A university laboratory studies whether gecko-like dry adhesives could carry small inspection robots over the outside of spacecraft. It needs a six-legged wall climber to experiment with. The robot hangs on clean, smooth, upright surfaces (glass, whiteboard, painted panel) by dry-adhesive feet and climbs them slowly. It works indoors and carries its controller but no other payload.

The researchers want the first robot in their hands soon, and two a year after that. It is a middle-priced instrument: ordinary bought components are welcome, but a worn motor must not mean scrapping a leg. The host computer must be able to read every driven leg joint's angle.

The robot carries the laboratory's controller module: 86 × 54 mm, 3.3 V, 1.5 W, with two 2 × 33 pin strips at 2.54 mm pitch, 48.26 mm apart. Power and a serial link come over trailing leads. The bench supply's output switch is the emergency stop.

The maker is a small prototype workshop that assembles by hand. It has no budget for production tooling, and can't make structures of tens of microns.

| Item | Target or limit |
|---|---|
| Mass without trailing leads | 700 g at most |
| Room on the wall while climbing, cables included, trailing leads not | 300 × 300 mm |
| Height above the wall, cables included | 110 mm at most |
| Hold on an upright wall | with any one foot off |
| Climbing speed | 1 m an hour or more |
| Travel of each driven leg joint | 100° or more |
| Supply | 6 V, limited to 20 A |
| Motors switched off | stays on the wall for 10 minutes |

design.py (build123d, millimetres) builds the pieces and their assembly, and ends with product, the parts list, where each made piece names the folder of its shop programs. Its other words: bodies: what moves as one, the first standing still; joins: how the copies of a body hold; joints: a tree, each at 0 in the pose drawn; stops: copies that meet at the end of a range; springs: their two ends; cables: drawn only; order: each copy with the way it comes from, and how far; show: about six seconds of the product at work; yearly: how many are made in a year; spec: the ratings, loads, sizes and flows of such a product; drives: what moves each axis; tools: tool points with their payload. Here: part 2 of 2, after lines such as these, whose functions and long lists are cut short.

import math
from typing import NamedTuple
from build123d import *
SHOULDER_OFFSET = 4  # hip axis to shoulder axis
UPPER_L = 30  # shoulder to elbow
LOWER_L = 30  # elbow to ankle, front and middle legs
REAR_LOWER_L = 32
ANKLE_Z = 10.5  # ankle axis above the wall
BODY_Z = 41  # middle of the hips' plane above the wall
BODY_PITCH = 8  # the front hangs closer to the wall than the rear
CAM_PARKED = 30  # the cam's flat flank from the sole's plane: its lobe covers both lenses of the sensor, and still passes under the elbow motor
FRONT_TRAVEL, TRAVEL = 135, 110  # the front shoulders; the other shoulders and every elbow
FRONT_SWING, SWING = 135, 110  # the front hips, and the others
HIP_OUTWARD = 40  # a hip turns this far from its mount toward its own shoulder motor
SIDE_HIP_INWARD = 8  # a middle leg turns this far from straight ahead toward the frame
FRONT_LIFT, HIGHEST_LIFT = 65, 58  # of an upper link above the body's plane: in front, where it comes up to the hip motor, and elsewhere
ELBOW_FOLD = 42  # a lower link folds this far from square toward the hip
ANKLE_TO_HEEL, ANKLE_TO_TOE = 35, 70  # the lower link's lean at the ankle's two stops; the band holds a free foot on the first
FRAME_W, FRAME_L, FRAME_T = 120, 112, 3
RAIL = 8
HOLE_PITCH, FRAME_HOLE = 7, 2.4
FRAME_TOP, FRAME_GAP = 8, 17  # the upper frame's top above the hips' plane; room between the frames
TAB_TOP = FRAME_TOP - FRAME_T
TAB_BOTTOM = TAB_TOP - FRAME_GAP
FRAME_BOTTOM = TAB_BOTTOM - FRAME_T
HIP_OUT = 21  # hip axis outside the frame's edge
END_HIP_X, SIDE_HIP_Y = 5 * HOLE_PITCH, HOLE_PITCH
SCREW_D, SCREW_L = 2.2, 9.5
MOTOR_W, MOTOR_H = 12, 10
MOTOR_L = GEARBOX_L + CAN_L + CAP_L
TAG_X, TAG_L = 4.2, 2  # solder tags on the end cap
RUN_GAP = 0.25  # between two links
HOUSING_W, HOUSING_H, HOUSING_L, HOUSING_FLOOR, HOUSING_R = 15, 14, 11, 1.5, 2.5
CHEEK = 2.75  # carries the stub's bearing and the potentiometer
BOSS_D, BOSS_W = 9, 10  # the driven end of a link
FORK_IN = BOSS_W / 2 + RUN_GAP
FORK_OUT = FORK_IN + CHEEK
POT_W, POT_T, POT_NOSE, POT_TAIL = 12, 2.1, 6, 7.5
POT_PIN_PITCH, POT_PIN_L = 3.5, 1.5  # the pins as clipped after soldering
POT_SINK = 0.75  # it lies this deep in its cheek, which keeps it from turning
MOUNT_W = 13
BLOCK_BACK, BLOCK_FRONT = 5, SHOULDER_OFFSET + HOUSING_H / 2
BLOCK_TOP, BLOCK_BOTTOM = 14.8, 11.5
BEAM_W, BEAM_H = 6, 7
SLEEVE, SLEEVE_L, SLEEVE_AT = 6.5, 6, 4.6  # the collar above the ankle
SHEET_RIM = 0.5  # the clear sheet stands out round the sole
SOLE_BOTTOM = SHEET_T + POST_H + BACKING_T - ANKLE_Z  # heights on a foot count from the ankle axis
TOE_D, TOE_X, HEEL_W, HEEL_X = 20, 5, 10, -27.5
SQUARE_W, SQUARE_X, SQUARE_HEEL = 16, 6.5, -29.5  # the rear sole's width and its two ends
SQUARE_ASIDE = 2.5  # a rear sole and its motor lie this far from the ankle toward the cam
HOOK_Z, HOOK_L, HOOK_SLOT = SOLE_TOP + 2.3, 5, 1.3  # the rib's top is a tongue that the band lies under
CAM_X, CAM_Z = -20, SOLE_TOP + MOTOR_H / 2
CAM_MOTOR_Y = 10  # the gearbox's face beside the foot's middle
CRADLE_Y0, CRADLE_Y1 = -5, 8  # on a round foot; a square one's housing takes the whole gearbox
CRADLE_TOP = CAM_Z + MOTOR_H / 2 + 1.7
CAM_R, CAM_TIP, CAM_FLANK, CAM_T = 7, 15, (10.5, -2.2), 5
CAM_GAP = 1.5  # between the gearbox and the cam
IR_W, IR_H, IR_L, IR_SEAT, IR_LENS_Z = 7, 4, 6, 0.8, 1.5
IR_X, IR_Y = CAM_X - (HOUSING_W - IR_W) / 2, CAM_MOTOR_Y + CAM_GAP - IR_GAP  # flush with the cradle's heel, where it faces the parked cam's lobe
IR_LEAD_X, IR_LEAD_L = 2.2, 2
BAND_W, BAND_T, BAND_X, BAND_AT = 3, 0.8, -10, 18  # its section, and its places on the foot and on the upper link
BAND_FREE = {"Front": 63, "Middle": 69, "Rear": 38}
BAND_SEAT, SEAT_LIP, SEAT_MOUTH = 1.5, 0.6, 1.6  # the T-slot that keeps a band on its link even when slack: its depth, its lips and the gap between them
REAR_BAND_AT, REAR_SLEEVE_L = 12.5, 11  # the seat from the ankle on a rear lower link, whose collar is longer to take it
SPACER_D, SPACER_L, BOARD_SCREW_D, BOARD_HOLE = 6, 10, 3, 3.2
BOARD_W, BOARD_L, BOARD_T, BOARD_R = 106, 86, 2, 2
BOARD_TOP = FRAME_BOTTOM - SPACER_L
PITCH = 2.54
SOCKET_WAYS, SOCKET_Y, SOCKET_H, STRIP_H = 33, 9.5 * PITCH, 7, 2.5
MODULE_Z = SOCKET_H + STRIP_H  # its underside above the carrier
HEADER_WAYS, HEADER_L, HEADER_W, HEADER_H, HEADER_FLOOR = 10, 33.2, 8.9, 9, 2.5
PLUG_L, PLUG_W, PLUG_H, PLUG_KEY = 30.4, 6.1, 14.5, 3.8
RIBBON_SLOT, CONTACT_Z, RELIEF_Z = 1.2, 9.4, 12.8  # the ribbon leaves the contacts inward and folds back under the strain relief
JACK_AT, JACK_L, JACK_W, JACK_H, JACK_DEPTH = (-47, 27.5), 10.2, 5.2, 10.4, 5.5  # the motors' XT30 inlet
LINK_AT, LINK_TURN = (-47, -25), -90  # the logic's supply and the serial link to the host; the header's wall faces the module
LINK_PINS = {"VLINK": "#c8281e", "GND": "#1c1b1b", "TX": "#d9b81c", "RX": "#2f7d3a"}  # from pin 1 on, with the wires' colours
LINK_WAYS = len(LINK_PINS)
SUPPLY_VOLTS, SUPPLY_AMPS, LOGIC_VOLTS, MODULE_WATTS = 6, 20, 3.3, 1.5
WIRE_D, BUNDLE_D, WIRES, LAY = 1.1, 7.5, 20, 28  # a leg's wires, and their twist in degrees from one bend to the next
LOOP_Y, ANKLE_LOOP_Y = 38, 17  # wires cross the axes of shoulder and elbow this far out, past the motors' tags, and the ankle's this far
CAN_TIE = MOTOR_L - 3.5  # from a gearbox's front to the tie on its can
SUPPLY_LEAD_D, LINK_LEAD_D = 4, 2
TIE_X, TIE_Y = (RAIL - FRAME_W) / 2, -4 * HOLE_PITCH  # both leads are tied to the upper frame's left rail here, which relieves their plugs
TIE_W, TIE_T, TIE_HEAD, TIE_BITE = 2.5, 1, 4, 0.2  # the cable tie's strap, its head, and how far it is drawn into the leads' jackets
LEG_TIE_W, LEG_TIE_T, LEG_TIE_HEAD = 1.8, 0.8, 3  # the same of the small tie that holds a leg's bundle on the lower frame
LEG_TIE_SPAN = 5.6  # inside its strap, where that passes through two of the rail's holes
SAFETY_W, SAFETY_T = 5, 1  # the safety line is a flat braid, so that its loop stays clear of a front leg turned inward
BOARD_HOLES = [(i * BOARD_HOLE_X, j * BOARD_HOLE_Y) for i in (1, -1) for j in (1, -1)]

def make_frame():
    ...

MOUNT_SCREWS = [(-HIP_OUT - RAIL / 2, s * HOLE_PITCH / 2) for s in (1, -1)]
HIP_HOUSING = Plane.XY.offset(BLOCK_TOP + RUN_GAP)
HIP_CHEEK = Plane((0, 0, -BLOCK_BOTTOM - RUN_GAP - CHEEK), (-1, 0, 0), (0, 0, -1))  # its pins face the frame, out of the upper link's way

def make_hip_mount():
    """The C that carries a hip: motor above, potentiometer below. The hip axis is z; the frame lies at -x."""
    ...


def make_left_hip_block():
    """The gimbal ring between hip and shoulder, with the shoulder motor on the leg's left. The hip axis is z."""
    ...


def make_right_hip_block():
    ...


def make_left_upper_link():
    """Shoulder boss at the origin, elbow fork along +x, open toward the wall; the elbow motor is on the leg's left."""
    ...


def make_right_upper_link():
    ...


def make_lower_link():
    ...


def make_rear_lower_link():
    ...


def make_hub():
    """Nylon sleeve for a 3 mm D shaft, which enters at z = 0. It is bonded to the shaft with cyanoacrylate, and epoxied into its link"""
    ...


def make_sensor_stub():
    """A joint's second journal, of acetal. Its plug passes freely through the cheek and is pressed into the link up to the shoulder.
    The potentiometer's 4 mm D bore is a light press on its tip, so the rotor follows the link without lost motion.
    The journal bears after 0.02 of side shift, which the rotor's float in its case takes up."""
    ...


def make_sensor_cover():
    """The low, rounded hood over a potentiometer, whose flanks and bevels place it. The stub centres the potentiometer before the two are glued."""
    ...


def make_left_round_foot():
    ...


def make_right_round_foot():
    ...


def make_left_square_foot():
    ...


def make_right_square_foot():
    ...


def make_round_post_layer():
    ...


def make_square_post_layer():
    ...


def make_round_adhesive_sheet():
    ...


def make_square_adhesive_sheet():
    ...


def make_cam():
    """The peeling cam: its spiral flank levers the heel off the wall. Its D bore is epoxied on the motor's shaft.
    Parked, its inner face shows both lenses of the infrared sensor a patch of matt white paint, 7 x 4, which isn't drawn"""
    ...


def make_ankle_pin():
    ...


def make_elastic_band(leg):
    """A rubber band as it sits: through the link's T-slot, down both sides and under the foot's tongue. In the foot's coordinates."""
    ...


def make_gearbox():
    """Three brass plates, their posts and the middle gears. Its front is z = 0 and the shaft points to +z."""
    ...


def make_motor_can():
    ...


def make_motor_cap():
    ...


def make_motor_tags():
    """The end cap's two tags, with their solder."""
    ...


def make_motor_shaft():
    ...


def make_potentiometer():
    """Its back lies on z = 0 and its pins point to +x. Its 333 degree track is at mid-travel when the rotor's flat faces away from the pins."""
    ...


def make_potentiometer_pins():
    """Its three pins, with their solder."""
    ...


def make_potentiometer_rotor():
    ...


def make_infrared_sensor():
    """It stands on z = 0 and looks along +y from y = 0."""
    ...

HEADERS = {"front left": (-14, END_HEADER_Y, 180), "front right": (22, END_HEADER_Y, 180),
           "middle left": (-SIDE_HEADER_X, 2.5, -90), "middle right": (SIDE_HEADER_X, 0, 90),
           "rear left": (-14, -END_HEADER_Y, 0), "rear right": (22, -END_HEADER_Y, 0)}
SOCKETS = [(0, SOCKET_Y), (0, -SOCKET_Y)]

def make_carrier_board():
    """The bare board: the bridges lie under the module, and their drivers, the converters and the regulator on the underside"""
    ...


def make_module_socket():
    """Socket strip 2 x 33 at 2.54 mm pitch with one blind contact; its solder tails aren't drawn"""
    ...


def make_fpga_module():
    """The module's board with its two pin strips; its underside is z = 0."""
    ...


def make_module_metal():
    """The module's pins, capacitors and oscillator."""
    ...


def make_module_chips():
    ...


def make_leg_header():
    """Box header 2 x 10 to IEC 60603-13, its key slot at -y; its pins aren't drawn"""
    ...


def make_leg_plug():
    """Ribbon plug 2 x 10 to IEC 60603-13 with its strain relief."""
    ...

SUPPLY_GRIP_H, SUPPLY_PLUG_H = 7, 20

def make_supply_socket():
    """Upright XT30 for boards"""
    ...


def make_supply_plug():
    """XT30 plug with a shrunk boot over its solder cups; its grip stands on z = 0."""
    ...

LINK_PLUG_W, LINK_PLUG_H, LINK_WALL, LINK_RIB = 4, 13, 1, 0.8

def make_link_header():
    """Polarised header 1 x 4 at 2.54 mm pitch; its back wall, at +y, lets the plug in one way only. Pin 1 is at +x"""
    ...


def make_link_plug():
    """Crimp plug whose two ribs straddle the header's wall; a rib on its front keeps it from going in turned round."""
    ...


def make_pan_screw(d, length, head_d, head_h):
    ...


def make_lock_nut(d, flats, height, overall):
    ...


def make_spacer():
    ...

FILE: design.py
def make_cable_tie():
    """As it is drawn tight and clipped: round the rail, the supply lead on top of it and the link lead beneath. The rail's underside is z = 0."""
    with BuildPart() as strap:
        with BuildSketch(Plane.XZ):
            with BuildSketch(mode=Mode.PRIVATE) as gripped:
                Rectangle(RAIL, FRAME_T, align=(Align.CENTER, Align.MIN))
                for z, d in ((FRAME_T + SUPPLY_LEAD_D / 2, SUPPLY_LEAD_D), (-LINK_LEAD_D / 2, LINK_LEAD_D)):
                    with Locations((0, z)):
                        Circle(d / 2 - TIE_BITE)
                make_hull()
            offset(gripped.sketch, TIE_T)
            with Locations((RAIL / 2, FRAME_T / 2)):
                RectangleRounded(TIE_HEAD, TIE_HEAD, 0.5, align=(Align.MIN, Align.CENTER))
            add(gripped.sketch, mode=Mode.SUBTRACT)
        extrude(amount=TIE_W / 2, both=True)
    return strap.part


def make_leg_tie():
    """As it is drawn tight and clipped: round a leg's bundle and through two holes of the rail, its head beneath. The rail runs along x and its top is z = 0"""
    with BuildPart() as strap:
        with BuildSketch(Plane.XZ):
            with BuildSketch(mode=Mode.PRIVATE) as gripped:
                Rectangle(LEG_TIE_SPAN, FRAME_T, align=(Align.CENTER, Align.MAX))
                with Locations((0, BUNDLE_D / 2)):
                    Circle(BUNDLE_D / 2 - TIE_BITE)
                make_hull()
            offset(gripped.sketch, LEG_TIE_T)
            with Locations((HOLE_PITCH / 2, -FRAME_T)):
                RectangleRounded(LEG_TIE_HEAD, LEG_TIE_HEAD, 0.5, align=(Align.CENTER, Align.MAX))
            add(gripped.sketch, mode=Mode.SUBTRACT)
        extrude(amount=LEG_TIE_W / 2, both=True)
    return strap.part


def make_safety_line():
    """Its loop round the front rails of both frames, which run along x. The knot in front and the line's run upward aren't drawn"""
    with BuildPart() as line:
        Box(SAFETY_W, RAIL + 2 * SAFETY_T, FRAME_TOP - FRAME_BOTTOM + 2 * SAFETY_T)
        fillet(line.edges().filter_by(Axis.X), SAFETY_T)
        Box(SAFETY_W, RAIL, FRAME_TOP - FRAME_BOTTOM, mode=Mode.SUBTRACT)
    return line.part


# ================================================================ where everything stands
BODY = Pos(0, 0, BODY_Z) * Rot(-BODY_PITCH, 0, 0)
CARRIER = BODY * Pos(0, 0, BOARD_TOP)
MODULE = CARRIER * Pos(0, 0, MODULE_Z)
OVER = Rot(180, 0, 0)


def frame_at(origin, x, z):
    return Plane(origin, x, z).location


def way(place, x=0, y=0, z=0):
    """A direction of that place, in the product."""
    return (place * Pos(x, y, z)).position - place.position


class Drive(NamedTuple):
    """One motor with what it turns. Each place has its z on the axis."""
    name: str
    on: str  # the body that carries the motor
    moves: str
    motor: Location  # the gearbox's front, z along the shaft
    shaft: Location
    hub: Location = None
    stub: Location = None
    sensor: Location = None  # the floor of the cheek's recess, x toward the pins
    rotor: Location = None


def joint_drive(name, on, moves, fixed, driven, pins, flat, to_hub, to_stub):
    """A hip, shoulder or elbow. fixed and driven have z toward the motor; to_hub and to_stub are the driven link's two faces.
    pins: the potentiometer's pins from the fixed x; flat: its rotor's flat from the driven x."""
    face, cheek = to_hub + RUN_GAP + HOUSING_FLOOR, to_stub + RUN_GAP + CHEEK - POT_SINK
    return Drive(name, on, moves, fixed * Pos(0, 0, face) * OVER, driven * Pos(0, 0, face) * OVER, driven * Pos(0, 0, to_hub),
                 driven * Pos(0, 0, -to_stub) * Rot(0, 0, flat + 180) * OVER, fixed * Pos(0, 0, -cheek) * Rot(0, 0, pins) * OVER,
                 driven * Pos(0, 0, -cheek) * Rot(0, 0, flat) * OVER)


class Leg:
    """x, y: the hip on the body. facing: the mount's direction. swing: the leg's turn to the left from straight ahead or astern.
    lean: the lower link from the wall's normal, its ankle away from the hip.
    side: 1 if shoulder and elbow motors lie on the leg's left. hand: 1 if the cam lies on the robot's left of its foot."""

    def __init__(self, name, x, y, facing, swing, lean, side, hand):
        self.name, self.swing, self.lean, self.side, self.hand = name, swing, lean, side, hand
        self.front, self.rear = name.startswith("front"), name.startswith("rear")
        length = REAR_LOWER_L if self.rear else LOWER_L
        self.mount = BODY * Pos(x, y, 0) * Rot(0, 0, facing)
        straight = BODY * Pos(x, y, 0) * Rot(0, 0, -90 if self.rear else 90)
        self.hip = straight * Rot(0, 0, swing)
        shoulder = self.hip * Pos(SHOULDER_OFFSET, 0, 0)
        drop = (straight * Pos(SHOULDER_OFFSET, 0, 0)).position.Z - ANKLE_Z  # the soles lie on the wall
        rise = math.degrees(math.asin((length * math.cos(math.radians(lean)) - drop) / UPPER_L))
        self.lift = rise + (-BODY_PITCH if self.rear else BODY_PITCH)  # the upper link from the body's plane
        self.bend = lean - rise  # the lower link from square to the upper
        self.upper = shoulder * Rot(0, -self.lift, 0)
        self.lower = self.upper * Pos(UPPER_L, 0, 0) * Rot(0, -self.bend, 0)
        self.foot = self.lower * Pos(0, 0, -length) * Rot(0, lean, 0) * Rot(0, 0, 180 * self.rear)
        if self.rear:  # the short rear bands sit in the lower link's collar
            self.band = self.lower * frame_at((BAND_SEAT - SLEEVE / 2, 0, REAR_BAND_AT - length), (0, 0, -1), (-1, 0, 0))
        else:
            self.band = self.upper * Pos(BAND_AT, 0, BEAM_H / 2 - BAND_SEAT)
        self.sole = self.foot * Pos(0, hand * SQUARE_ASIDE * self.rear, 0)  # pad, cam motor and sensor count from here
        self.infrared = self.sole * Pos(IR_X, hand * IR_Y, CRADLE_TOP - IR_SEAT) * Rot(0, 0, 90 - 90 * hand)
        parked = Vector(-1, 0, 0).rotate(Axis.Y, CAM_PARKED)
        cam_face = (CAM_X, hand * CAM_MOTOR_Y, CAM_Z)
        self.cam = self.sole * frame_at((CAM_X, hand * (CAM_MOTOR_Y + CAM_GAP + CAM_T / 2), CAM_Z), parked, (0, 1, 0)) * Pos(0, 0, -CAM_T / 2)
        out = (0, side, 0)
        self.drives = [
            joint_drive(f"{name} hip", "body", f"{name} hip block", self.mount, self.hip, 180, 0, BLOCK_TOP, BLOCK_BOTTOM),
            joint_drive(f"{name} shoulder", f"{name} hip block", f"{name} upper link", shoulder * frame_at((0, 0, 0), (0, 0, 1), out),
                        self.upper * frame_at((0, 0, 0), (1, 0, 0), out), -90 * side, 0, BOSS_W / 2, BOSS_W / 2),
            joint_drive(f"{name} elbow", f"{name} upper link", f"{name} lower link", self.upper * frame_at((UPPER_L, 0, 0), (1, 0, 0), out),
                        self.lower * frame_at((0, 0, 0), (0, 0, -1), out), -90 * side, 0, BOSS_W / 2, BOSS_W / 2),
            Drive(f"{name} cam", f"{name} foot", f"{name} peeling cam", self.sole * frame_at(cam_face, (1, 0, 0), (0, hand, 0)),
                  self.sole * frame_at(cam_face, parked, (0, hand, 0)))]


END_HIP_Y, SIDE_HIP_X = FRAME_L / 2 + HIP_OUT, FRAME_W / 2 + HIP_OUT
LEGS = [Leg("front left", -END_HIP_X, END_HIP_Y, 90, 0, 13, 1, -1),
        Leg("front right", END_HIP_X, END_HIP_Y, 90, 4, 13, -1, 1),
        Leg("middle left", -SIDE_HIP_X, SIDE_HIP_Y, 180, 2, 14, 1, 1),
        Leg("middle right", SIDE_HIP_X, SIDE_HIP_Y, 0, 2, 14, -1, -1),
        Leg("rear left", -END_HIP_X, -END_HIP_Y, -90, 0, -28, -1, -1),
        Leg("rear right", END_HIP_X, -END_HIP_Y, -90, -3, -28, 1, 1)]
DRIVES = [drive for leg in LEGS for drive in leg.drives]
JOINTS = [drive for drive in DRIVES if drive.stub]
HEADER_PLACES = [CARRIER * Pos(*HEADERS[leg.name][:2]) * Rot(0, 0, HEADERS[leg.name][2]) for leg in LEGS]
FRAME_SCREWS = [leg.mount * Pos(x, y) * face for face in (Pos(0, 0, FRAME_TOP), Pos(0, 0, FRAME_BOTTOM) * OVER) for leg in LEGS for x, y in MOUNT_SCREWS]
JACK = CARRIER * Pos(*JACK_AT)
LINK = CARRIER * Pos(*LINK_AT) * Rot(0, 0, LINK_TURN)
LINK_PIN_X = [((LINK_WAYS - 1) / 2 - k) * PITCH for k in range(LINK_WAYS)]  # along the header, from pin 1 on


# ================================================================ harness
class Bundle(NamedTuple):
    """The way of a leg's wires. A cable tie clamps all twenty on the lower frame, so that no pull reaches the plug; the hip's five part there and never move.
    From that tie to its first point on the hip block the rest hangs free, in a bow that is longer, by a tenth or more, than the way round mount and hip motor
    at either end of the hip's range. It comes down to the shoulder outside the sweep of the upper frame's corner.
    It crosses shoulder, elbow and ankle on their axes, so that these only twist it; the rear right one passes over its shoulder and doubles back beyond the elbow."""
    inside: list  # on the body, from the plug to the tie
    tie: int  # in holes along the rail from the mount; here and on the links, y counts toward the shoulder motor, but astern at a middle leg's mount
    bow: list  # about the hip's axis, x outward: the shape that the free bow takes in the climbing pose
    block: list
    upper: tuple
    wrapped: tuple  # the points at which wire is wrapped round it


ON_SHOULDER_AXIS = (SHOULDER_OFFSET, LOOP_Y, 0)
BUNDLES = {
    "front left": Bundle([], -3, [(-18, -18, 0), (-16, -17, 17), (-10, -15, 36), (-15, 3, 44), (-16, 26, 36)], [(-4, 43, 13), ON_SHOULDER_AXIS], (19, 35, 9), (2, 4, 6)),
    "front right": Bundle([], -3, [(-18, -18, 0), (-17, -18, 17), (-15, -13, 34), (-17, 7, 39), (-17, 32, 34)], [(-4, 44, 14), ON_SHOULDER_AXIS], (19, 35, 9), (2, 4, 6)),
    "middle left": Bundle([(-48.5, -13, 1)], 3, [(-17, 21, 2), (-6, 18, 16), (19, 12, 24)], [(-6, 41, 11), ON_SHOULDER_AXIS], (19, 35, 9), (2, 4, 5)),
    "middle right": Bundle([(45, -12, 2), (44, -21, 0)], 5, [(-13, 42, -4), (4, 41, 5), (22, 29, 14)], [(-7, 41, 10), ON_SHOULDER_AXIS], (19, 35, 9), (0, 3, 4, 6)),
    "rear left": Bundle([], -3, [(-17, -22, 1), (-16, -23, 16), (-14, -12, 31), (-13, 8, 36), (-11, 32, 35)], [(-2, 44, 16), ON_SHOULDER_AXIS], (19, 35, 9), (3, 4, 6)),
    "rear right": Bundle([], -3, [(-17, -23, 1), (-16, -26, 16), (-16, -16, 31), (-16, 3, 34), (-8, 18, 33)], [(7, 28, 21)], (39, 41, 10), (2, 4, 6)),
}
# What a ribbon carries, from its first wire on: two wires a motor; minus, signal and plus for a sensor.
RIBBON = [("hip motor", 2), ("hip sensor", 3), ("shoulder motor", 2), ("shoulder sensor", 3),
          ("elbow motor", 2), ("elbow sensor", 3), ("cam motor", 2), ("infrared sensor", 3)]


def point(place, x=0, y=0, z=0):
    return (place * Pos(x, y, z)).position


def headings(points):
    """The direction of a smooth line at each of its points."""
    steps = [(b - a).normalized() for a, b in zip(points, points[1:])]
    return [(a + b).normalized() for a, b in zip(steps[:1] + steps, steps + steps[-1:])]


def cable(d, finish, stations):
    """stations: body, point and, where it matters, the direction there."""
    smooth = headings([station[1] for station in stations])
    through = [[body, [round(v, 2) for v in at], [round(v, 3) for v in (given[0].normalized() if given else heading)]]
               for (body, at, *given), heading in zip(stations, smooth)]
    return {"d": d, "finish": finish, "through": through}


def tie(body, place, d, turns):
    """A wrap of wire round something of that diameter along the place's z."""
    coil = [place * Rot(0, 0, 90 * q) * Pos((d + WIRE_D) / 2, 0, (q - 2 * turns) * WIRE_D / 4) for q in range(4 * turns + 1)]
    return cable(WIRE_D, "#4e5058 plastic", [(body, at.position, way(at, y=1)) for at in coil])


def bundle_d(count):
    return BUNDLE_D * math.sqrt(count / WIRES)


def packed(count):
    """The wires' places in a bundle's section, from one side to the other."""
    spiral = [Vector((bundle_d(count) - WIRE_D) / 2 * math.sqrt((k + 0.5) / count), 0).rotate(Axis.Z, 137.5 * k) for k in range(count)]
    return sorted(spiral, key=lambda v: v.X)


def fanned(count):
    """The same where it crosses a joint: five abreast along the joint's axis."""
    rows = count // 5
    return [Vector(k // rows - 2, k % rows - (rows - 1) / 2) * WIRE_D for k in range(count)]


def tie_place(leg):
    """On top of the lower frame, midway between two holes: x along the rail, y outward."""
    return leg.mount * Pos(-HIP_OUT - RAIL / 2, leg.side * BUNDLES[leg.name].tie * HOLE_PITCH, TAB_BOTTOM) * Rot(0, 0, -90)


def bundle_places(leg, header):
    """Body, place and section at each point of a bundle; a place has z along it and the twist in its x. Five wires leave it for each link."""
    bundle, s = BUNDLES[leg.name], leg.side
    hip, shoulder, elbow, peel = leg.drives
    stops = [(hip.on, at, WIRES, False) for at in (*(point(BODY, *p) for p in bundle.inside), point(tie_place(leg), z=BUNDLE_D / 2))]
    stops += [(hip.on, point(leg.mount, x, s * y, z), 15, False) for x, y, z in bundle.bow]
    stops += [(hip.moves, point(leg.hip, x, s * y, z), 10 if k else 15, (x, y, z) == ON_SHOULDER_AXIS) for k, (x, y, z) in enumerate(bundle.block)]
    x, y, z = bundle.upper
    stops += [(shoulder.moves, point(leg.upper, x, s * y, z), 10, False), (shoulder.moves, point(leg.upper, UPPER_L, s * LOOP_Y, 0), 5, True)]
    if not (leg.front or leg.rear):  # a middle foot has its terminals on the inner side, so its wires pass in front of the shank
        stops.append((elbow.moves, point(leg.lower, 7, 0, -16), 5, False))
    stops.append((peel.on, point(leg.foot, 0, -leg.hand * ANKLE_LOOP_Y, 0), 5, True))
    along = headings([point(header, z=HEADER_FLOOR + PLUG_H + 4), *(stop[1] for stop in stops), point(leg.foot, -10, -leg.hand * ANKLE_LOOP_Y, -5)])[1:-1]
    along[len(bundle.inside)] = way(tie_place(leg), y=1)
    if bundle.upper[0] > UPPER_L:  # it has doubled back
        along[-3] = way(leg.upper, -0.5, -s / 2, -1).normalized()
    across, axis, places = way(header, x=1), way(leg.hip, y=s), []
    for (body, at, count, on_axis), heading in zip(stops, along):
        if on_axis:
            across, heading = axis, (heading - axis * heading.dot(axis)).normalized()
        place = frame_at(at, across - heading * across.dot(heading), heading)
        places.append((body, place, fanned(count) if on_axis else packed(count)))
        across = way(place * Rot(0, 0, LAY), x=1)
    return places


ARM_TIE_X = -12  # a wrap round the mount's lower arm holds the hip sensor's wires
ARM_UNDER = HIP_CHEEK.origin.Z - WIRE_D / 2


def branch(leg, part, k):
    """The way of wire k of one motor or sensor, from the bundle to its terminal.
    On each moving link the sensor's wires lie under a tie on the motor's can and anchor the bundle; the motor's two reach their tags in a loose loop.
    The hip motor's wires lie under the tie on its can, and the hip sensor's under the one on the mount's lower arm."""
    hip, shoulder, elbow, peel = leg.drives
    s, h = leg.side, leg.hand
    two, three = 2 * k - 1, k - 1  # the wire's place beside its fellows
    tag, pins = MOTOR_L + TAG_L - 0.4, POT_TAIL + POT_PIN_L - 0.6
    face, on_can, beside, abreast = FORK_IN + HOUSING_FLOOR, (MOTOR_H + WIRE_D) / 2, three * (WIRE_D + 0.1), two * (WIRE_D + 0.1) / 2
    on = lambda body, place: lambda x, y, z, *heading: (body, point(place, x, y, z), *([way(place, *heading)] if heading else []))
    mount, block, upper, shoe = on(hip.on, leg.mount), on(hip.moves, leg.hip), on(shoulder.moves, leg.upper), on(peel.on, leg.foot)
    sole, pin_y = on(peel.on, leg.sole), -s * (FORK_OUT - POT_SINK + POT_T / 2 - 0.5)
    come = 1 if BUNDLES[leg.name].upper[0] > UPPER_L else -1  # the side of the elbow motor that the bundle comes from
    tied = s * BUNDLES[leg.name].tie * HOLE_PITCH
    near, hip_face, edge = math.copysign(1, tied), HIP_HOUSING.origin.Z + HOUSING_FLOOR, 3 - HIP_OUT  # near: the mount's flank toward the tie
    return {
        "hip motor": [mount(edge + abreast, tied - near * 7, -5, 0, -near, 0.6), mount(edge + 1 + abreast, near * 7.5, 4, 0.2, 0, 1),  # up the spine's flank
                      mount(-11 + abreast, near * 8, 23), mount(abreast, near * on_can, hip_face + CAN_TIE, 0, 0, 1),
                      mount(two * 2, near * (on_can + 1), hip_face + tag + 2.5), mount(two * TAG_X, near * 0.8, hip_face + tag, 0.2 * two, -near, -1)],
        "hip sensor": [mount(1 - HIP_OUT + beside, tied - near * 6, -7.5, 0.2, -near, 0), mount(edge + beside, near * 8, -13, 0.1, -0.3 * near, -1),  # down the flank and under the lower arm
                       mount(edge + 1.5 + beside, near * (5 + 1.5 * beside), ARM_UNDER - 1.8, 0.6, -near, 0),
                       mount(ARM_TIE_X, near * three * POT_PIN_PITCH, ARM_UNDER, 1, 0, 0), mount(-pins, near * three * POT_PIN_PITCH, ARM_UNDER, 1, 0, 0)],
        "shoulder motor": [block(SHOULDER_OFFSET - 1.5 + 1.5 * two, s * (39.5 - two), 6.5 + 2.5 * two), block(SHOULDER_OFFSET - 0.8, s * (face + tag), two * TAG_X, 0, -s, -0.4)],
        "shoulder sensor": [block(SHOULDER_OFFSET - on_can, s * 39, 3 + beside), block(SHOULDER_OFFSET - on_can, s * (face + CAN_TIE), beside, 0, -s, 0),  # between the frames
                            block(SHOULDER_OFFSET - HOUSING_H / 2 - WIRE_D, s * (face + HOUSING_L), beside, 0, -s, 0), block(-BLOCK_BACK - WIRE_D, s * FORK_OUT, beside, 0, -s, 0),
                            block(-BLOCK_BACK - WIRE_D, -s * FORK_IN, three * POT_PIN_PITCH, 0, -s, 0), block(SHOULDER_OFFSET - pins - 0.5, pin_y - s * 0.7, three * POT_PIN_PITCH, 0.6, -s, 0)],
        "elbow motor": [upper(UPPER_L + 3 * come + 3 * two, s * (35.5 - come * two), 6.5 - 1.5 * come * two), upper(UPPER_L + two * TAG_X, s * (face + tag), 0.8, 0, 0, -1)],
        "elbow sensor": [upper(UPPER_L + 2 * come + beside, s * 34, 7), upper(UPPER_L + beside, s * (face + CAN_TIE), on_can, 0, -s, 0),
                         upper(UPPER_L + beside, s * (face + HOUSING_L), HOUSING_H / 2 + WIRE_D, 0, -s, 0), upper(UPPER_L + 2 * three, s * 3, 8.5),
                         upper(UPPER_L + three * POT_PIN_PITCH, pin_y, pins, 0, -s, 0)],
        "cam motor": [shoe(-7.5 + two, -h * (19.5 - two), -5), sole(CAM_X + 3 + 4 * two, -h * (22.5 - two), -4), sole(CAM_X + two * TAG_X, h * (CAM_MOTOR_Y - tag - 0.2), CAM_Z, 0, h, 0)],
        "infrared sensor": [shoe(-9, -h * (17 - beside), -2), sole(CAM_X + 4 + beside, -h * (16.5 - beside), 5), sole(CAM_X + beside, h * (CAM_MOTOR_Y - CAN_TIE), CAM_Z + on_can, -0.3, h, 0.3),
                            shoe(CAM_X - 2 + 1.5 * beside, h * CRADLE_Y0, CRADLE_TOP + WIRE_D, -0.3, h, 0.2),
                            sole(IR_X + three * IR_LEAD_X, h * (IR_Y - IR_L - IR_LEAD_L + 0.4), CRADLE_TOP - IR_SEAT + IR_H / 2 + 0.5, 0, h, 0)],
    }[part]


def arm_tie(leg):
    """A turn of wire round the mount's lower arm and the wires beneath it. Its ends cross on top, away from the potentiometer's pins."""
    y, over, under = (MOUNT_W + WIRE_D) / 2, ARM_UNDER + CHEEK + WIRE_D, ARM_UNDER - WIRE_D
    turn = [(0.8 - y, over, 1, 0), (y - 0.8, over, 1, 0), (y, over - 0.8, 0, -1), (y - 0.6, under + 0.3, -1, 0), (0.6 - y, under + 0.3, -1, 0), (-y, over - 0.8, 0, 1)]
    return cable(WIRE_D, "#4e5058 plastic", [("body", point(leg.mount, ARM_TIE_X + (q / len(turn) - 0.5) * WIRE_D, y, z), way(leg.mount, 0, dy, dz))
                                             for q, (y, z, dy, dz) in enumerate(turn + turn[:2])])


def leg_harness(leg, header):
    """Twenty wires: out of the plug as a ribbon, back under its strain relief, twisted into a bundle, and out to their terminals."""
    places, bundle = bundle_places(leg, header), BUNDLES[leg.name]
    plug = header * Pos(0, 0, HEADER_FLOOR)
    for n, (part, k) in enumerate((part, k) for part, count in RIBBON for k in range(count)):
        x = (n - (WIRES - 1) / 2) * PITCH / 2
        ribbon = [("body", point(plug, x, PLUG_W / 2, CONTACT_Z), way(plug, y=1))]  # the plug's own tight fold comes first
        ribbon += [("body", point(plug, x, y, RELIEF_Z), way(plug, y=-1)) for y in (PLUG_W / 2, -PLUG_W / 2)]
        if bundle.inside:  # a middle leg's ribbon turns up between plug and hip mount
            ribbon.append(("body", point(plug, x, -PLUG_W / 2 - 1.5, PLUG_H + 1), way(plug, z=1)))
        twisted = [(body, point(place, *section[n - WIRES]), way(place, z=1)) for body, place, section in places if len(section) >= WIRES - n]
        yield cable(WIRE_D, ("#8f8889 plastic", "#a59e9e plastic", "#6f6a6c plastic")[n % 3], ribbon + twisted + branch(leg, part, k))
    for body, place, section in (places[i] for i in bundle.wrapped):
        yield tie(body, place, bundle_d(len(section)), 3)
    for drive in leg.drives:
        yield tie(drive.on, drive.motor * Pos(0, 0, -CAN_TIE), MOTOR_W + 0.2, 2)
    yield arm_tie(leg)


SUPPLY_WAY = [(-49, 23, 17), (-53, 7, 19), (TIE_X, -14, 11.5), (TIE_X, TIE_Y, FRAME_TOP + SUPPLY_LEAD_D / 2), (-59.5, -39, 11), (-67, -50, 2), (-61, -59, -16), (-40, -64, -27),
              (-7, -80, -36), (9, -104, -45), (1, -123, -54), (-13, -139, -58.5), (-28, -157, -61)]
LINK_WAY = [(TIE_X + 1, TIE_Y + 6, 3), (TIE_X, TIE_Y, TAB_TOP - LINK_LEAD_D / 2), (-59, -36, 2.5), (-76, -50, -8), (-103, -84, -31), (-129, -114, -49), (-153, -147, -60.5), (-184, -159, -62.5)]


if __name__ == "__main__":
    frame, mount = make_frame(), make_hip_mount()
    left_upper, right_upper, lower, rear_lower = make_left_upper_link(), make_right_upper_link(), make_lower_link(), make_rear_lower_link()
    left_block, right_block = make_left_hip_block(), make_right_hip_block()
    hub, stub, cover, cam, pin = make_hub(), make_sensor_stub(), make_sensor_cover(), make_cam(), make_ankle_pin()
    left_foot, right_foot = make_left_round_foot(), make_right_round_foot()
    round_posts, square_posts = make_round_post_layer(), make_square_post_layer()
    round_sheet, square_sheet = make_round_adhesive_sheet(), make_square_adhesive_sheet()
    front_band, middle_band, rear_band = (make_elastic_band(leg) for leg in LEGS[::2])
    gearbox, can, cap, tags, shaft = make_gearbox(), make_motor_can(), make_motor_cap(), make_motor_tags(), make_motor_shaft()
    potentiometer, pot_pins, rotor, infrared = make_potentiometer(), make_potentiometer_pins(), make_potentiometer_rotor(), make_infrared_sensor()
    socket, header, plug, spacer, leg_tie = make_module_socket(), make_leg_header(), make_leg_plug(), make_spacer(), make_leg_tie()
    frame_screw = make_pan_screw(SCREW_D, SCREW_L, 4.2, 1.8)
    board_screw, board_nut = make_pan_screw(BOARD_SCREW_D, 20, 5.6, 2.4), make_lock_nut(BOARD_SCREW_D, 5.5, 2.4, 4)

    assembly = Compound(children=[
        BODY * Pos(0, 0, FRAME_BOTTOM) * frame,  # Frame-1
        BODY * Pos(0, 0, TAB_TOP) * frame,  # Frame-2
        *[place * frame_screw for place in FRAME_SCREWS],  # Frame screw
        *[leg.mount * mount for leg in LEGS],  # Hip mount
        *[leg.hip * left_block for leg in LEGS if leg.side > 0],  # Left hip block
        *[leg.hip * right_block for leg in LEGS if leg.side < 0],  # Right hip block
        *[leg.upper * left_upper for leg in LEGS if leg.side > 0],  # Left upper link
        *[leg.upper * right_upper for leg in LEGS if leg.side < 0],  # Right upper link
        *[leg.lower * Rot(0, 0, 90 - 90 * leg.side) * lower for leg in LEGS[:4]],  # Lower link
        *[leg.lower * Rot(0, 0, 90 - 90 * leg.side) * rear_lower for leg in LEGS[4:]],  # Rear lower link
        *[drive.motor * gearbox for drive in DRIVES],  # Gearbox
        *[drive.motor * can for drive in DRIVES],  # Motor can
        *[drive.motor * cap for drive in DRIVES],  # Motor cap
        *[drive.motor * tags for drive in DRIVES],  # Motor tags
        *[drive.shaft * shaft for drive in DRIVES],  # Motor shaft
        *[joint.hub * hub for joint in JOINTS],  # Hub
        *[joint.stub * stub for joint in JOINTS],  # Sensor stub
        *[joint.sensor * potentiometer for joint in JOINTS],  # Potentiometer
        *[joint.sensor * pot_pins for joint in JOINTS],  # Potentiometer pins
        *[joint.rotor * rotor for joint in JOINTS],  # Potentiometer rotor
        *[leg.drives[0].sensor * Pos(0, 0, POT_SINK) * cover for leg in LEGS],  # Hip sensor cover
        *[joint.sensor * Pos(0, 0, POT_SINK) * cover for leg in LEGS for joint in leg.drives[1:3]],  # Sensor cover
        *[leg.foot * left_foot for leg in LEGS[:4] if leg.hand > 0],  # Left round foot
        *[leg.foot * right_foot for leg in LEGS[:4] if leg.hand < 0],  # Right round foot
        LEGS[5].foot * make_left_square_foot(),  # Left square foot-1
        LEGS[4].foot * make_right_square_foot(),  # Right square foot-1
        *[leg.foot * Rot(0, 150, 0) * pin for leg in LEGS],  # Ankle pin
        *[leg.cam * cam for leg in LEGS],  # Cam
        *[leg.infrared * infrared for leg in LEGS],  # Infrared sensor
        *[leg.foot * front_band for leg in LEGS[:2]],  # Front band
        *[leg.foot * middle_band for leg in LEGS[2:4]],  # Middle band
        *[leg.foot * rear_band for leg in LEGS[4:]],  # Rear band
        *[leg.sole * Pos(0, 0, SOLE_BOTTOM) * round_posts for leg in LEGS[:4]],  # Round post layer
        *[leg.sole * Pos(0, 0, SOLE_BOTTOM) * square_posts for leg in LEGS[4:]],  # Square post layer
        *[leg.sole * Pos(0, 0, -ANKLE_Z) * round_sheet for leg in LEGS[:4]],  # Round adhesive sheet
        *[leg.sole * Pos(0, 0, -ANKLE_Z) * square_sheet for leg in LEGS[4:]],  # Square adhesive sheet
        CARRIER * Pos(0, 0, -BOARD_T) * make_carrier_board(),  # Carrier board-1
        *[CARRIER * Pos(x, y) * spacer for x, y in BOARD_HOLES],  # Spacer
        *[CARRIER * Pos(x, y, -BOARD_T) * OVER * board_screw for x, y in BOARD_HOLES],  # Board screw
        *[BODY * Pos(x, y, TAB_BOTTOM) * board_nut for x, y in BOARD_HOLES],  # Board nut
        *[CARRIER * Pos(x, y) * socket for x, y in SOCKETS],  # Module socket
        MODULE * make_fpga_module(),  # FPGA module-1
        MODULE * make_module_chips(),  # Module chips-1
        MODULE * make_module_metal(),  # Module pins-1
        *[place * header for place in HEADER_PLACES],  # Leg header
        *[place * Pos(0, 0, HEADER_FLOOR) * plug for place in HEADER_PLACES],  # Leg plug
        JACK * make_supply_socket(),  # Supply socket-1
        JACK * Pos(0, 0, JACK_H) * make_supply_plug(),  # Supply plug-1
        LINK * make_link_header(),  # Link header-1
        LINK * Pos(0, 0, STRIP_H) * make_link_plug(),  # Link plug-1
        BODY * Pos(TIE_X, TIE_Y, TAB_TOP) * make_cable_tie(),  # Cable tie-1
        *[tie_place(leg) * leg_tie for leg in LEGS],  # Leg tie
        BODY * Pos(0, (FRAME_L - RAIL) / 2, (FRAME_TOP + FRAME_BOTTOM) / 2) * make_safety_line(),  # Safety line-1
    ])

RED, BLACK = "#d8281c plastic", "#1c1b1b plastic"
GEARMOTOR = "micro metal gear motor N20, 150:1 spur gearbox, 6 V, 150 rpm, 0.7 A and 0.18 N m stalled"
POTENTIOMETER = "rotary position potentiometer 12 mm, 10k linear, hollow rotor with 4 mm D bore"
FPGA = "FPGA module 86 x 54 of the HuMANDATA XCM-0 pattern, 3.3 V 1.5 W, 100 I/O on two pin strips 2x33"
DRY_ADHESIVE = "gecko dry-adhesive film, clear silicone 1 mm, mushroom-headed micro-posts of 10 to 20 microns on one face, on a liner"


def made(folder, material, finish):
    return {"folder": folder, "material": material, "finish": finish}


def bought(name, material, finish, grams):
    return {"bought": name, "material": material, "finish": finish, "grams": grams}


PIECES = {
    "Frame": made("frame", "acrylic", "#161415 plastic"),
    "Hip mount": made("hip_mount", "resin", BLACK),
    "Left hip block": made("left_hip_block", "resin", RED),
    "Right hip block": made("right_hip_block", "resin", RED),
    "Left upper link": made("left_upper_link", "resin", RED),
    "Right upper link": made("right_upper_link", "resin", RED),
    "Lower link": made("lower_link", "resin", RED),
    "Rear lower link": made("rear_lower_link", "resin", RED),
    "Hub": made("hub", "PA6", BLACK),
    "Sensor stub": made("sensor_stub", "acetal (POM)", RED),
    "Sensor cover": made("sensor_cover", "resin", RED),
    "Hip sensor cover": made("sensor_cover", "resin", BLACK),
    "Left round foot": made("left_round_foot", "resin", BLACK),
    "Right round foot": made("right_round_foot", "resin", BLACK),
    "Left square foot": made("left_square_foot", "resin", BLACK),
    "Right square foot": made("right_square_foot", "resin", BLACK),
    "Ankle pin": {**made("ankle_pin", "stainless steel 304", "stainless steel"), "set": True},
    "Cam": made("cam", "resin", BLACK),
    "Round post layer": made("round_post_layer", "silicone", "black rubber"),
    "Square post layer": made("square_post_layer", "silicone", "black rubber"),
    "Round adhesive sheet": {**made("round_adhesive_sheet", "silicone", "clear"), "stock": DRY_ADHESIVE},
    "Square adhesive sheet": {**made("square_adhesive_sheet", "silicone", "clear"), "stock": DRY_ADHESIVE},
    "Carrier board": made("carrier_board", "FR4", "#14304e plastic"),
    "Gearbox": bought(GEARMOTOR, "brass", "brass", 3),
    "Motor can": bought(GEARMOTOR, "steel", "zinc steel", 5.7),
    "Motor cap": bought(GEARMOTOR, "PA6", "black plastic", 0.37),
    "Motor tags": bought(GEARMOTOR, "brass", "#d8d4c4 paint", 0.03),
    "Motor shaft": bought(GEARMOTOR, "steel", "steel", 0.9),
    "Potentiometer": bought(POTENTIOMETER, "PA6", "#5560b8 plastic", 0.32),
    "Potentiometer pins": bought(POTENTIOMETER, "brass", "#d8d4c4 paint", 0.03),
    "Potentiometer rotor": bought(POTENTIOMETER, "acetal (POM)", "white plastic", 0.05),
    "Infrared sensor": bought("reflective infrared sensor 7 x 4 of the TCRT1000 class, LED 20 mA, phototransistor 0.3 mA or more from white at 1 mm, three leads", "PC", "#3a3636 plastic", 0.3),
    **{f"{pair} band": bought(f"rubber band 3 x 0.8, {free} round when slack", "rubber NR", "#2e2420 rubber", 0.15) for pair, free in BAND_FREE.items()},
    "FPGA module": bought(FPGA, "FR4", "#5c9a62 paint", 22),
    "Module chips": bought(FPGA, "bakelite", "#2c2a2a plastic", 5),
    "Module pins": bought(FPGA, "brass", "#cfc8a8 paint", 5),
    "Module socket": bought("pin header, female 2x33, 2.54 mm pitch, 7 mm high, 3 A, with a keying plug", "PBT-GF30", "black plastic", 5),
    "Leg header": bought("box header 2x10, 2.54 mm pitch, upright, 3 A", "PBT-GF30", "black plastic", 3),
    "Leg plug": bought("ribbon cable plug 2x10, 2.54 mm pitch, keyed, with strain relief", "PBT-GF30", "#241c20 plastic", 3),
    "Supply socket": bought("XT30 power socket XT30UPB-M, keyed, upright, for boards, 15 A steady and 30 A peak", "PA6", "black plastic", 1.5),
    "Supply plug": bought("XT30 power plug XT30U-F on a lead of two 16 AWG cores, 15 A steady and 30 A peak, with a 10 A blade fuse in the plus core at the bench end", "PA6", "black plastic", 2.5),
    "Link header": bought("polarised link header, four pins at 2.54 mm, 3 A", "PBT-GF30", "black plastic", 0.4),
    "Link plug": bought("polarised crimp plug 1x4, 2.54 mm pitch, 3 A", "PA6", "black plastic", 0.5),
    "Cable tie": bought("cable tie, nylon, 100 x 2.5, 80 N", "PA6", "black plastic", 0.15),
    "Leg tie": bought("cable tie, nylon, 71 x 1.8, 36 N", "PA6", "black plastic", 0.07),
    "Safety line": bought("nylon twine braided flat, 5 x 1, 5 m long, breaking load 500 N or more, for the safety line", "PA6", "white plastic", 0.4),  # the grams of its loop
    "Spacer": {**bought("round spacer, nylon, 6 x 10, tapped M3 right through", "PA6", "white plastic", 0.25),
               "threads": [{"male": False, "d": BOARD_SCREW_D, "pitch": 0.5, "from": [0, 0, 0], "to": [0, 0, SPACER_L]}]},
    "Frame screw": {"bought": f"TAPPING {SCREW_D}x{SCREW_L}"},
    "Board screw": {"bought": "ISO7045 M3x20", "finish": "blackened steel"},
    "Board nut": {"bought": "ISO10511 M3", "finish": "blackened steel"},
}


def piece_of(piece):
    """For each leg, the name of its copy of a piece that differs from leg to leg."""
    names = [piece(leg) for leg in LEGS]
    return [f"{name}-{names[:k + 1].count(name)}" for k, name in enumerate(names)]


def hand_name(sign):
    return "Left" if sign > 0 else "Right"


def sole_name(leg):
    return "square" if leg.rear else "round"


BLOCKS = piece_of(lambda leg: f"{hand_name(leg.side)} hip block")
UPPERS = piece_of(lambda leg: f"{hand_name(leg.side)} upper link")
LOWERS = piece_of(lambda leg: "Rear lower link" if leg.rear else "Lower link")
FEET = piece_of(lambda leg: f"{hand_name(leg.hand)} {sole_name(leg)} foot")
POSTS = piece_of(lambda leg: f"{sole_name(leg).title()} post layer")
SHEETS = piece_of(lambda leg: f"{sole_name(leg).title()} adhesive sheet")
BANDS = piece_of(lambda leg: f"{leg.name.split()[0].title()} band")
MOTOR_PARTS = ("Gearbox", "Motor can", "Motor cap", "Motor tags")
STEADY, STALL, SPEED = 0.06, 0.18, 900

bodies = {"body": ["Frame-1", "Frame-2"]}
joins, joints, stops, springs, drives, tools, leg_steps = [], [], [], [], [], [], []


def put(copies, place, direction, travel):
    return {"put": copies if isinstance(copies, list) else [copies], "from": list(way(place, *direction)), "travel": travel}


def group(name, *steps):
    return {"group": name, "steps": list(steps)}


def hinge(name, on, moves, place, axis, limits=None):
    return {"name": name, "type": "hinge", "on": on, "moves": moves, "at": list(place.position), "axis": list(way(place, *axis)),
            **({"range": [round(v, 2) for v in limits]} if limits else {})}


for n, leg in enumerate(LEGS):
    chain = [f"Hip mount-{n + 1}", BLOCKS[n], UPPERS[n], LOWERS[n]]
    covers = [f"Hip sensor cover-{n + 1}", f"Sensor cover-{2 * n + 1}", f"Sensor cover-{2 * n + 2}"]
    cam_name, pin_name, infrared_name = f"Cam-{n + 1}", f"Ankle pin-{n + 1}", f"Infrared sensor-{n + 1}"
    motors = [[f"{part}-{4 * n + k + 1}" for part in (*MOTOR_PARTS, "Motor shaft")] for k in range(4)]

    # Positive: a hip toward its shoulder motor, a shoulder off the wall, an elbow opening, a heel rising. Ranges count from the climbing pose.
    swing, travel, highest = (FRONT_SWING, FRONT_TRAVEL, FRONT_LIFT) if leg.front else (SWING, TRAVEL, HIGHEST_LIFT)
    outward = (HIP_OUTWARD if leg.front or leg.rear else SWING - SIDE_HIP_INWARD) - leg.side * leg.swing
    heelward = -leg.lean if leg.rear else leg.lean
    hip, shoulder, elbow, peel = leg.drives
    joints += [hinge(hip.name, hip.on, hip.moves, leg.hip, (0, 0, leg.side), (outward - swing, outward)),
               hinge(shoulder.name, shoulder.on, shoulder.moves, leg.upper, (0, -1, 0), (highest - travel - leg.lift, highest - leg.lift)),
               hinge(elbow.name, elbow.on, elbow.moves, leg.lower, (0, -1, 0), (-ELBOW_FOLD - leg.bend, TRAVEL - ELBOW_FOLD - leg.bend)),
               hinge(f"{leg.name} ankle", elbow.moves, peel.on, leg.foot, (0, 1, 0), (-ANKLE_TO_TOE - heelward, ANKLE_TO_HEEL - heelward)),
               hinge(peel.name, peel.on, peel.moves, leg.foot * Pos(CAM_X, 0, CAM_Z), (0, -1, 0))]
    stops += [{"joint": f"{leg.name} ankle", "at": at, "between": [LOWERS[n], FEET[n]]} for at in joints[-2]["range"]]
    springs.append({"copy": BANDS[n], "from": [elbow.moves if leg.rear else shoulder.moves, list(leg.band.position)],
                    "to": [peel.on, list((leg.foot * Pos(BAND_X, 0, HOOK_Z)).position)]})
    tools.append({"on": SHEETS[n], "at": list((leg.foot * Pos(0, 0, -ANKLE_Z)).position), "payload_kg": 0.127})  # it has no payload: this is a foot's fifth of the robot's own mass

    for drive, motor in zip(leg.drives, motors):
        bodies.setdefault(drive.on, []).extend(motor[:-1])
        bodies.setdefault(drive.moves, []).append(motor[-1])
        drives.append({"joint": drive.name, "by": [motor[0], motor[-1]], "rated": STEADY, "peak": STALL, "speed": SPEED, "brake": False})

    # Elbow, shoulder, hip: the driven link with its hub goes into the fork, then motor, stub, potentiometer and cover, with a shim in the fork's running gap.
    # The hub is epoxied in the open, before the fork is on. Slow cyanoacrylate goes into its bore, never on the shaft, which so pushes the surplus
    # away from gearbox and running gap, toward the hub's open end. The stub is pressed in dry.
    # Can, potentiometer and cover are held by hot-melt glue, put on from outside. It lets go with alcohol, and the shaft with debonder, so that a worn motor or sensor can be drawn off.
    steps = [{"put": [LOWERS[n]]}]
    hubs = [f"Hub-{3 * n + k + 1}" for k in range(3)]
    entries = [(leg.mount, (1, 0, 0)) if leg.front or leg.rear else (leg.hip, (0, leg.side, 0)), (leg.hip, (1, 0, 0)), (leg.lower, (0, 0, -1))]
    for k in (2, 1, 0):
        drive, motor, fork, link = leg.drives[k], motors[k], chain[k], chain[k + 1]
        stub_name, *pot, pot_rotor = (f"{part}-{3 * n + k + 1}" for part in ("Sensor stub", "Potentiometer", "Potentiometer pins", "Potentiometer rotor"))
        bodies[drive.on] += [fork, *pot, covers[k]] if k == 0 else [*pot, covers[k]]
        bodies[drive.moves] += [link, hubs[k], stub_name, pot_rotor]
        joins += [[motor[1], fork, "glue"], [hubs[k], link, "glue"], [hubs[k], motor[-1], "glue"], [stub_name, link, "press"], [stub_name, pot_rotor, "press"],
                  [covers[k], fork, "glue"], [pot[0], covers[k], "glue"]]
        place, entry = entries[k]
        steps += [put(hubs[k], drive.hub, (0, 0, 1), 15), put(fork, place, [-v for v in entry], 30),
                  put(motor, drive.motor, (0, 0, -1), 30), put(stub_name, drive.stub, (0, 0, 1), 15),
                  put([*pot, pot_rotor], drive.sensor, (0, 0, 1), 10), put(covers[k], drive.sensor, (0, 0, 1), 10)]

    bodies[peel.on] += [FEET[n], infrared_name, pin_name, POSTS[n], SHEETS[n], BANDS[n]]
    bodies[peel.moves].append(cam_name)
    joins += [[motors[3][1], FEET[n], "glue"], [cam_name, motors[3][-1], "glue"], [infrared_name, FEET[n], "glue"],
              [POSTS[n], FEET[n], "glue"], [SHEETS[n], POSTS[n], "glue"]]
    joins.append([pin_name, FEET[n], "stake"])
    steps += [group(f"{leg.name} foot", {"put": [FEET[n]]}, put(motors[3], peel.motor, (0, 0, 1), 35), put(infrared_name, leg.foot, (0, 0, 1), 10),
                    put(cam_name, peel.motor, (0, 0, 1), 15)),
              put(f"@{leg.name} foot", leg.lower, (0, 0, -1), 20), put(pin_name, leg.foot, (0, -1, 0), 20),
              {"put": [BANDS[n]], "in_place": "wound"}]  # stretched over foot and elbow, drawn thin under the tongue and folded into its T-slot
    # Each leg is set on the lower frame by its pegs, and screwed on from below before it is let go.
    leg_steps += [group(f"{leg.name} leg", *steps), put(f"@{leg.name} leg", leg.mount, (0, 0, 1), 60),
                  put([f"Frame screw-{2 * (len(LEGS) + n) + k}" for k in (1, 2)], leg.mount, (0, 0, -1), 15)]


def every(piece, count):
    return [f"{piece}-{k + 1}" for k in range(count)]


UP, DOWN = (0, 0, 1), (0, 0, -1)
joins += [[part, "Carrier board-1", "solder"] for part in (*every("Leg header", 6), *every("Module socket", 2), "Supply socket-1", "Link header-1")]
joins += [[part, "FPGA module-1", "solder"] for part in ("Module chips-1", "Module pins-1")]
joins += [["Cable tie-1", "Frame-2", "tie"], *([strap, "Frame-1", "tie"] for strap in every("Leg tie", 6))]
joins += [["Safety line-1", plate, "tie"] for plate in every("Frame", 2)]
joins += [[plug, socket, "press"] for plug, socket in (*zip(every("Leg plug", 6), every("Leg header", 6)), ("Supply plug-1", "Supply socket-1"), ("Link plug-1", "Link header-1"),
                                                       ("Module pins-1", "Module socket-1"), ("Module pins-1", "Module socket-2"))]
order = [{"put": ["Frame-1"]},
         group("electronics", {"put": ["Carrier board-1"]},
               put([*every("Module socket", 2), "Supply socket-1", "Link header-1"], BODY, UP, 20), put(every("Leg header", 6), BODY, UP, 20),
               put(["FPGA module-1", "Module chips-1", "Module pins-1"], BODY, UP, 20),
               *[step for screw, spacer in zip(every("Board screw", 4), every("Spacer", 4)) for step in (put(screw, BODY, DOWN, 25), put(spacer, BODY, UP, 25))]),
         put("@electronics", BODY, DOWN, 30), put(every("Board nut", 4), BODY, UP, 15),
         *leg_steps,
         put("Frame-2", BODY, UP, 50), put(every("Frame screw", 12), BODY, UP, 30),
         put([*every("Leg plug", 6), "Supply plug-1", "Link plug-1"], BODY, UP, 40), {"put": ["Cable tie-1", *every("Leg tie", 6), "Safety line-1"], "in_place": "tied"},
         {"put": POSTS, "from": DOWN, "travel": 10}, {"put": SHEETS, "from": DOWN, "travel": 10}]

# Rails: VM, 6 V from a bench supply limited to 20 A, against 16.8 A with all 24 motors stalled and about 4.5 A in the pull. It comes by the thick lead, with a 10 A fuse at its bench end, and
#        the XT30 socket J9, through the polarity transistors Q97 and Q98, to a 1 A fuse for each motor's bridge (0.7 A stalled). The supply's output switch is the stop: it cuts the drives alone.
#        Logic, 5 V and 0.45 A from the host by the thin lead and J10, or from VM through F25, whichever is higher; a diode in each keeps them apart.
#        3.3 V, up to 2 A, from that by the step-down converter U28; the module takes 0.45 A and the sensors 0.11 A.
# Legs front left, front right, middle left, middle right, rear left and rear right plug into J1 to J6. Each motor has an H-bridge of two IRLML9301 and two IRLML0030,
# good for 3 A against its 0.7 A stalled, on a UCC27524 gate driver; leg n has the drivers U(4n-3) to U(4n). The wires are 26 AWG. There are no brakes.
#   wires 1-2    hip motor            U(4n-3)      wires 3-5    hip potentiometer        MCP3208: U25 front, U26 middle, U27 rear
#   wires 6-7    shoulder motor       U(4n-2)      wires 8-10   shoulder potentiometer   the same converter
#   wires 11-12  elbow motor          U(4n-1)      wires 13-15  elbow potentiometer      the same converter
#   wires 16-17  cam motor            U(4n)        wires 18-20  infrared cam sensor      the same converter
# A cam sensor's emitter takes 17 mA. The white patch draws 0.25 mA or more through its 10k pull-up, which gives under 0.8 V against about 3 V from the black cam;
# each foot's threshold is set halfway at calibration.
# The thin lead also carries the serial link to the host, through 1k in each line.
cables = [wire for leg, header in zip(LEGS, HEADER_PLACES) for wire in leg_harness(leg, header)]
cables.append(cable(SUPPLY_LEAD_D, "black rubber", [("body", point(JACK, z=JACK_H + SUPPLY_PLUG_H), way(JACK, z=1)), *[("body", point(BODY, *p)) for p in SUPPLY_WAY]]))
cables.append(cable(LINK_LEAD_D, "#3a3836 rubber", [("body", point(BODY, *p)) for p in LINK_WAY]))
for x, colour in zip(LINK_PIN_X, LINK_PINS.values()):
    cables.append(cable(WIRE_D, f"{colour} plastic", [("body", point(LINK, x, 0, STRIP_H + LINK_PLUG_H), way(LINK, z=1)),
                                                      ("body", point(LINK, x - 3, x / 2 - 1, STRIP_H + LINK_PLUG_H + 10)),
                                                      ("body", point(BODY, *LINK_WAY[0]), point(BODY, *LINK_WAY[1]) - point(BODY, *LINK_WAY[0]))]))

named = {joint["name"]: joint for joint in joints}
STRIDE, STEP_HEIGHT = 8, 10
END_SWING, SIDE_SWING = 25, 55  # of a hip in a step: front and rear, middle
CAM_TOUCHES, CAM_PEELS, HEEL_LIFT = 58 + CAM_PARKED, 115 + CAM_PARKED, 5.7  # degrees from parked, and how far the cam then reaches below the pad


def stance(leg, ahead=0, up=0, tilt=0):
    """Shoulder, elbow and ankle that put an ankle so far up the wall and off it, with the heel raised by tilt."""
    length, forward = (REAR_LOWER_L, -1) if leg.rear else (LOWER_L, 1)
    rise = leg.lean - leg.bend
    ankle = Vector(UPPER_L, 0).rotate(Axis.Z, rise) + Vector(0, -length).rotate(Axis.Z, leg.lean) + Vector(forward * ahead, up)
    bend = math.degrees(math.asin((ankle.length ** 2 - UPPER_L ** 2 - length ** 2) / (2 * UPPER_L * length)))
    square = Vector(UPPER_L, 0) + Vector(0, -length).rotate(Axis.Z, bend)
    shoulder, elbow = math.degrees(math.atan2(ankle.Y, ankle.X) - math.atan2(square.Y, square.X)) - rise, bend - leg.bend
    return {f"{leg.name} {joint}": round(angle, 1) + 0.0 for joint, angle in
            (("shoulder", shoulder), ("elbow", elbow), ("ankle", forward * (shoulder + elbow) + tilt))}


def on_toe(leg, ahead, tilt):
    """The stance of a foot that is tilted about its toe's edge, which stays on the wall."""
    toe = SHEET_RIM + (SQUARE_X if leg.rear else TOE_X + TOE_D / 2)
    ankle = Vector(-toe, ANKLE_Z).rotate(Axis.Z, -tilt)
    return stance(leg, ahead + toe + ankle.X, ankle.Y - ANKLE_Z, tilt)


def on_stop(leg, tilted):
    """Of the stances tilted(angle), the one of a free foot: its band holds it on the ankle's heel stop.
    That leaves the sole about level at the top of a step, and tilts it toe down by 3 to 6 degrees as it lands."""
    ankle, tilt = f"{leg.name} ankle", 0
    stop = named[ankle]["range"][1]
    for _ in range(10):
        tilt += (stop - tilted(tilt)[ankle]) / 2
    return {**tilted(tilt), ankle: stop}


def step(leg, start):
    """The cam peels the pad off over its toe; the leg lifts and swings out and forward. The foot lands on its toe, and the leg rolls it flat about that edge,
    against the band, so that the toe needn't slide."""
    hip, cam = f"{leg.name} hip", f"{leg.name} cam"
    peeled = math.degrees(math.asin(HEEL_LIFT / (SHEET_RIM + (SQUARE_X if leg.rear else TOE_X + TOE_D / 2) - CAM_X)))
    swing = END_SWING if leg.front or leg.rear else SIDE_SWING
    return [{"move": {cam: CAM_TOUCHES}, "seconds": 0.1},
            {"move": {cam: CAM_PEELS, **on_toe(leg, start, peeled)}, "seconds": 0.15},
            {"move": {cam: 0, hip: swing, **on_stop(leg, lambda tilt: stance(leg, start + STRIDE, STEP_HEIGHT, tilt))}, "seconds": 0.3},
            {"move": {hip: 0, **on_stop(leg, lambda tilt: on_toe(leg, start + STRIDE, tilt))}, "seconds": 0.25},
            {"move": stance(leg, start + STRIDE), "seconds": 0.1}]


# One climbing cycle: front and middle feet step up one at a time, all six legs pull, and the rear feet follow. The ankles follow wall and band.
show = [move for leg in LEGS[:4] for move in step(leg, 0)]
show += [{"move": {joint: angle for leg in LEGS for joint, angle in stance(leg, STRIDE * ((not leg.rear) - done)).items()}, "seconds": 0.45, "steady": True} for done in (0.5, 1)]
show += [move for leg in LEGS[4:] for move in step(leg, -STRIDE)]

# The climbing pose is the back end of the front feet's stride: with its pad on the wall, a front heel is 2 short of its own hip, and the controller goes no further.
# Some joints therefore have their whole range only once others have moved.
RAISED, OPENED, HEEL_DOWN = 15, 20, 58  # a shoulder and an elbow from the climbing pose, and a lower link's lean toward the toe
for leg in LEGS:
    hip, shoulder, elbow, ankle = (f"{leg.name} {joint}" for joint in ("hip", "shoulder", "elbow", "ankle"))
    named[ankle]["lifted"] = True  # a foot swings only when it is off the wall
    if not leg.rear:  # an elbow folds right in only with its foot lifted: the leg above nudges the free heel down, against its band
        named[elbow]["after"] = {hip: END_SWING, shoulder: RAISED, ankle: -HEEL_DOWN - leg.lean}
    if leg.front:  # a shoulder goes right down with the heel clear of the hip, and a hip right in with the other front leg turned out
        named[shoulder]["after"] = {elbow: OPENED}
        named[hip]["after"] = {f"{other.name} hip": HIP_OUTWARD - other.side * other.swing for other in LEGS if other.front and other is not leg}

product = {
    "name": "III wall-climbing hexapod",
    "yearly": 2,  # a laboratory's prototypes
    "pieces": PIECES,
    "bodies": bodies,
    "joins": joins,
    "joints": joints,
    "stops": stops,
    "springs": springs,
    "drives": drives,
    "tools": tools,
    "cables": cables,
    "order": order,
    "show": show,
    "spec": {"grams": 635, "volts": SUPPLY_VOLTS},
}
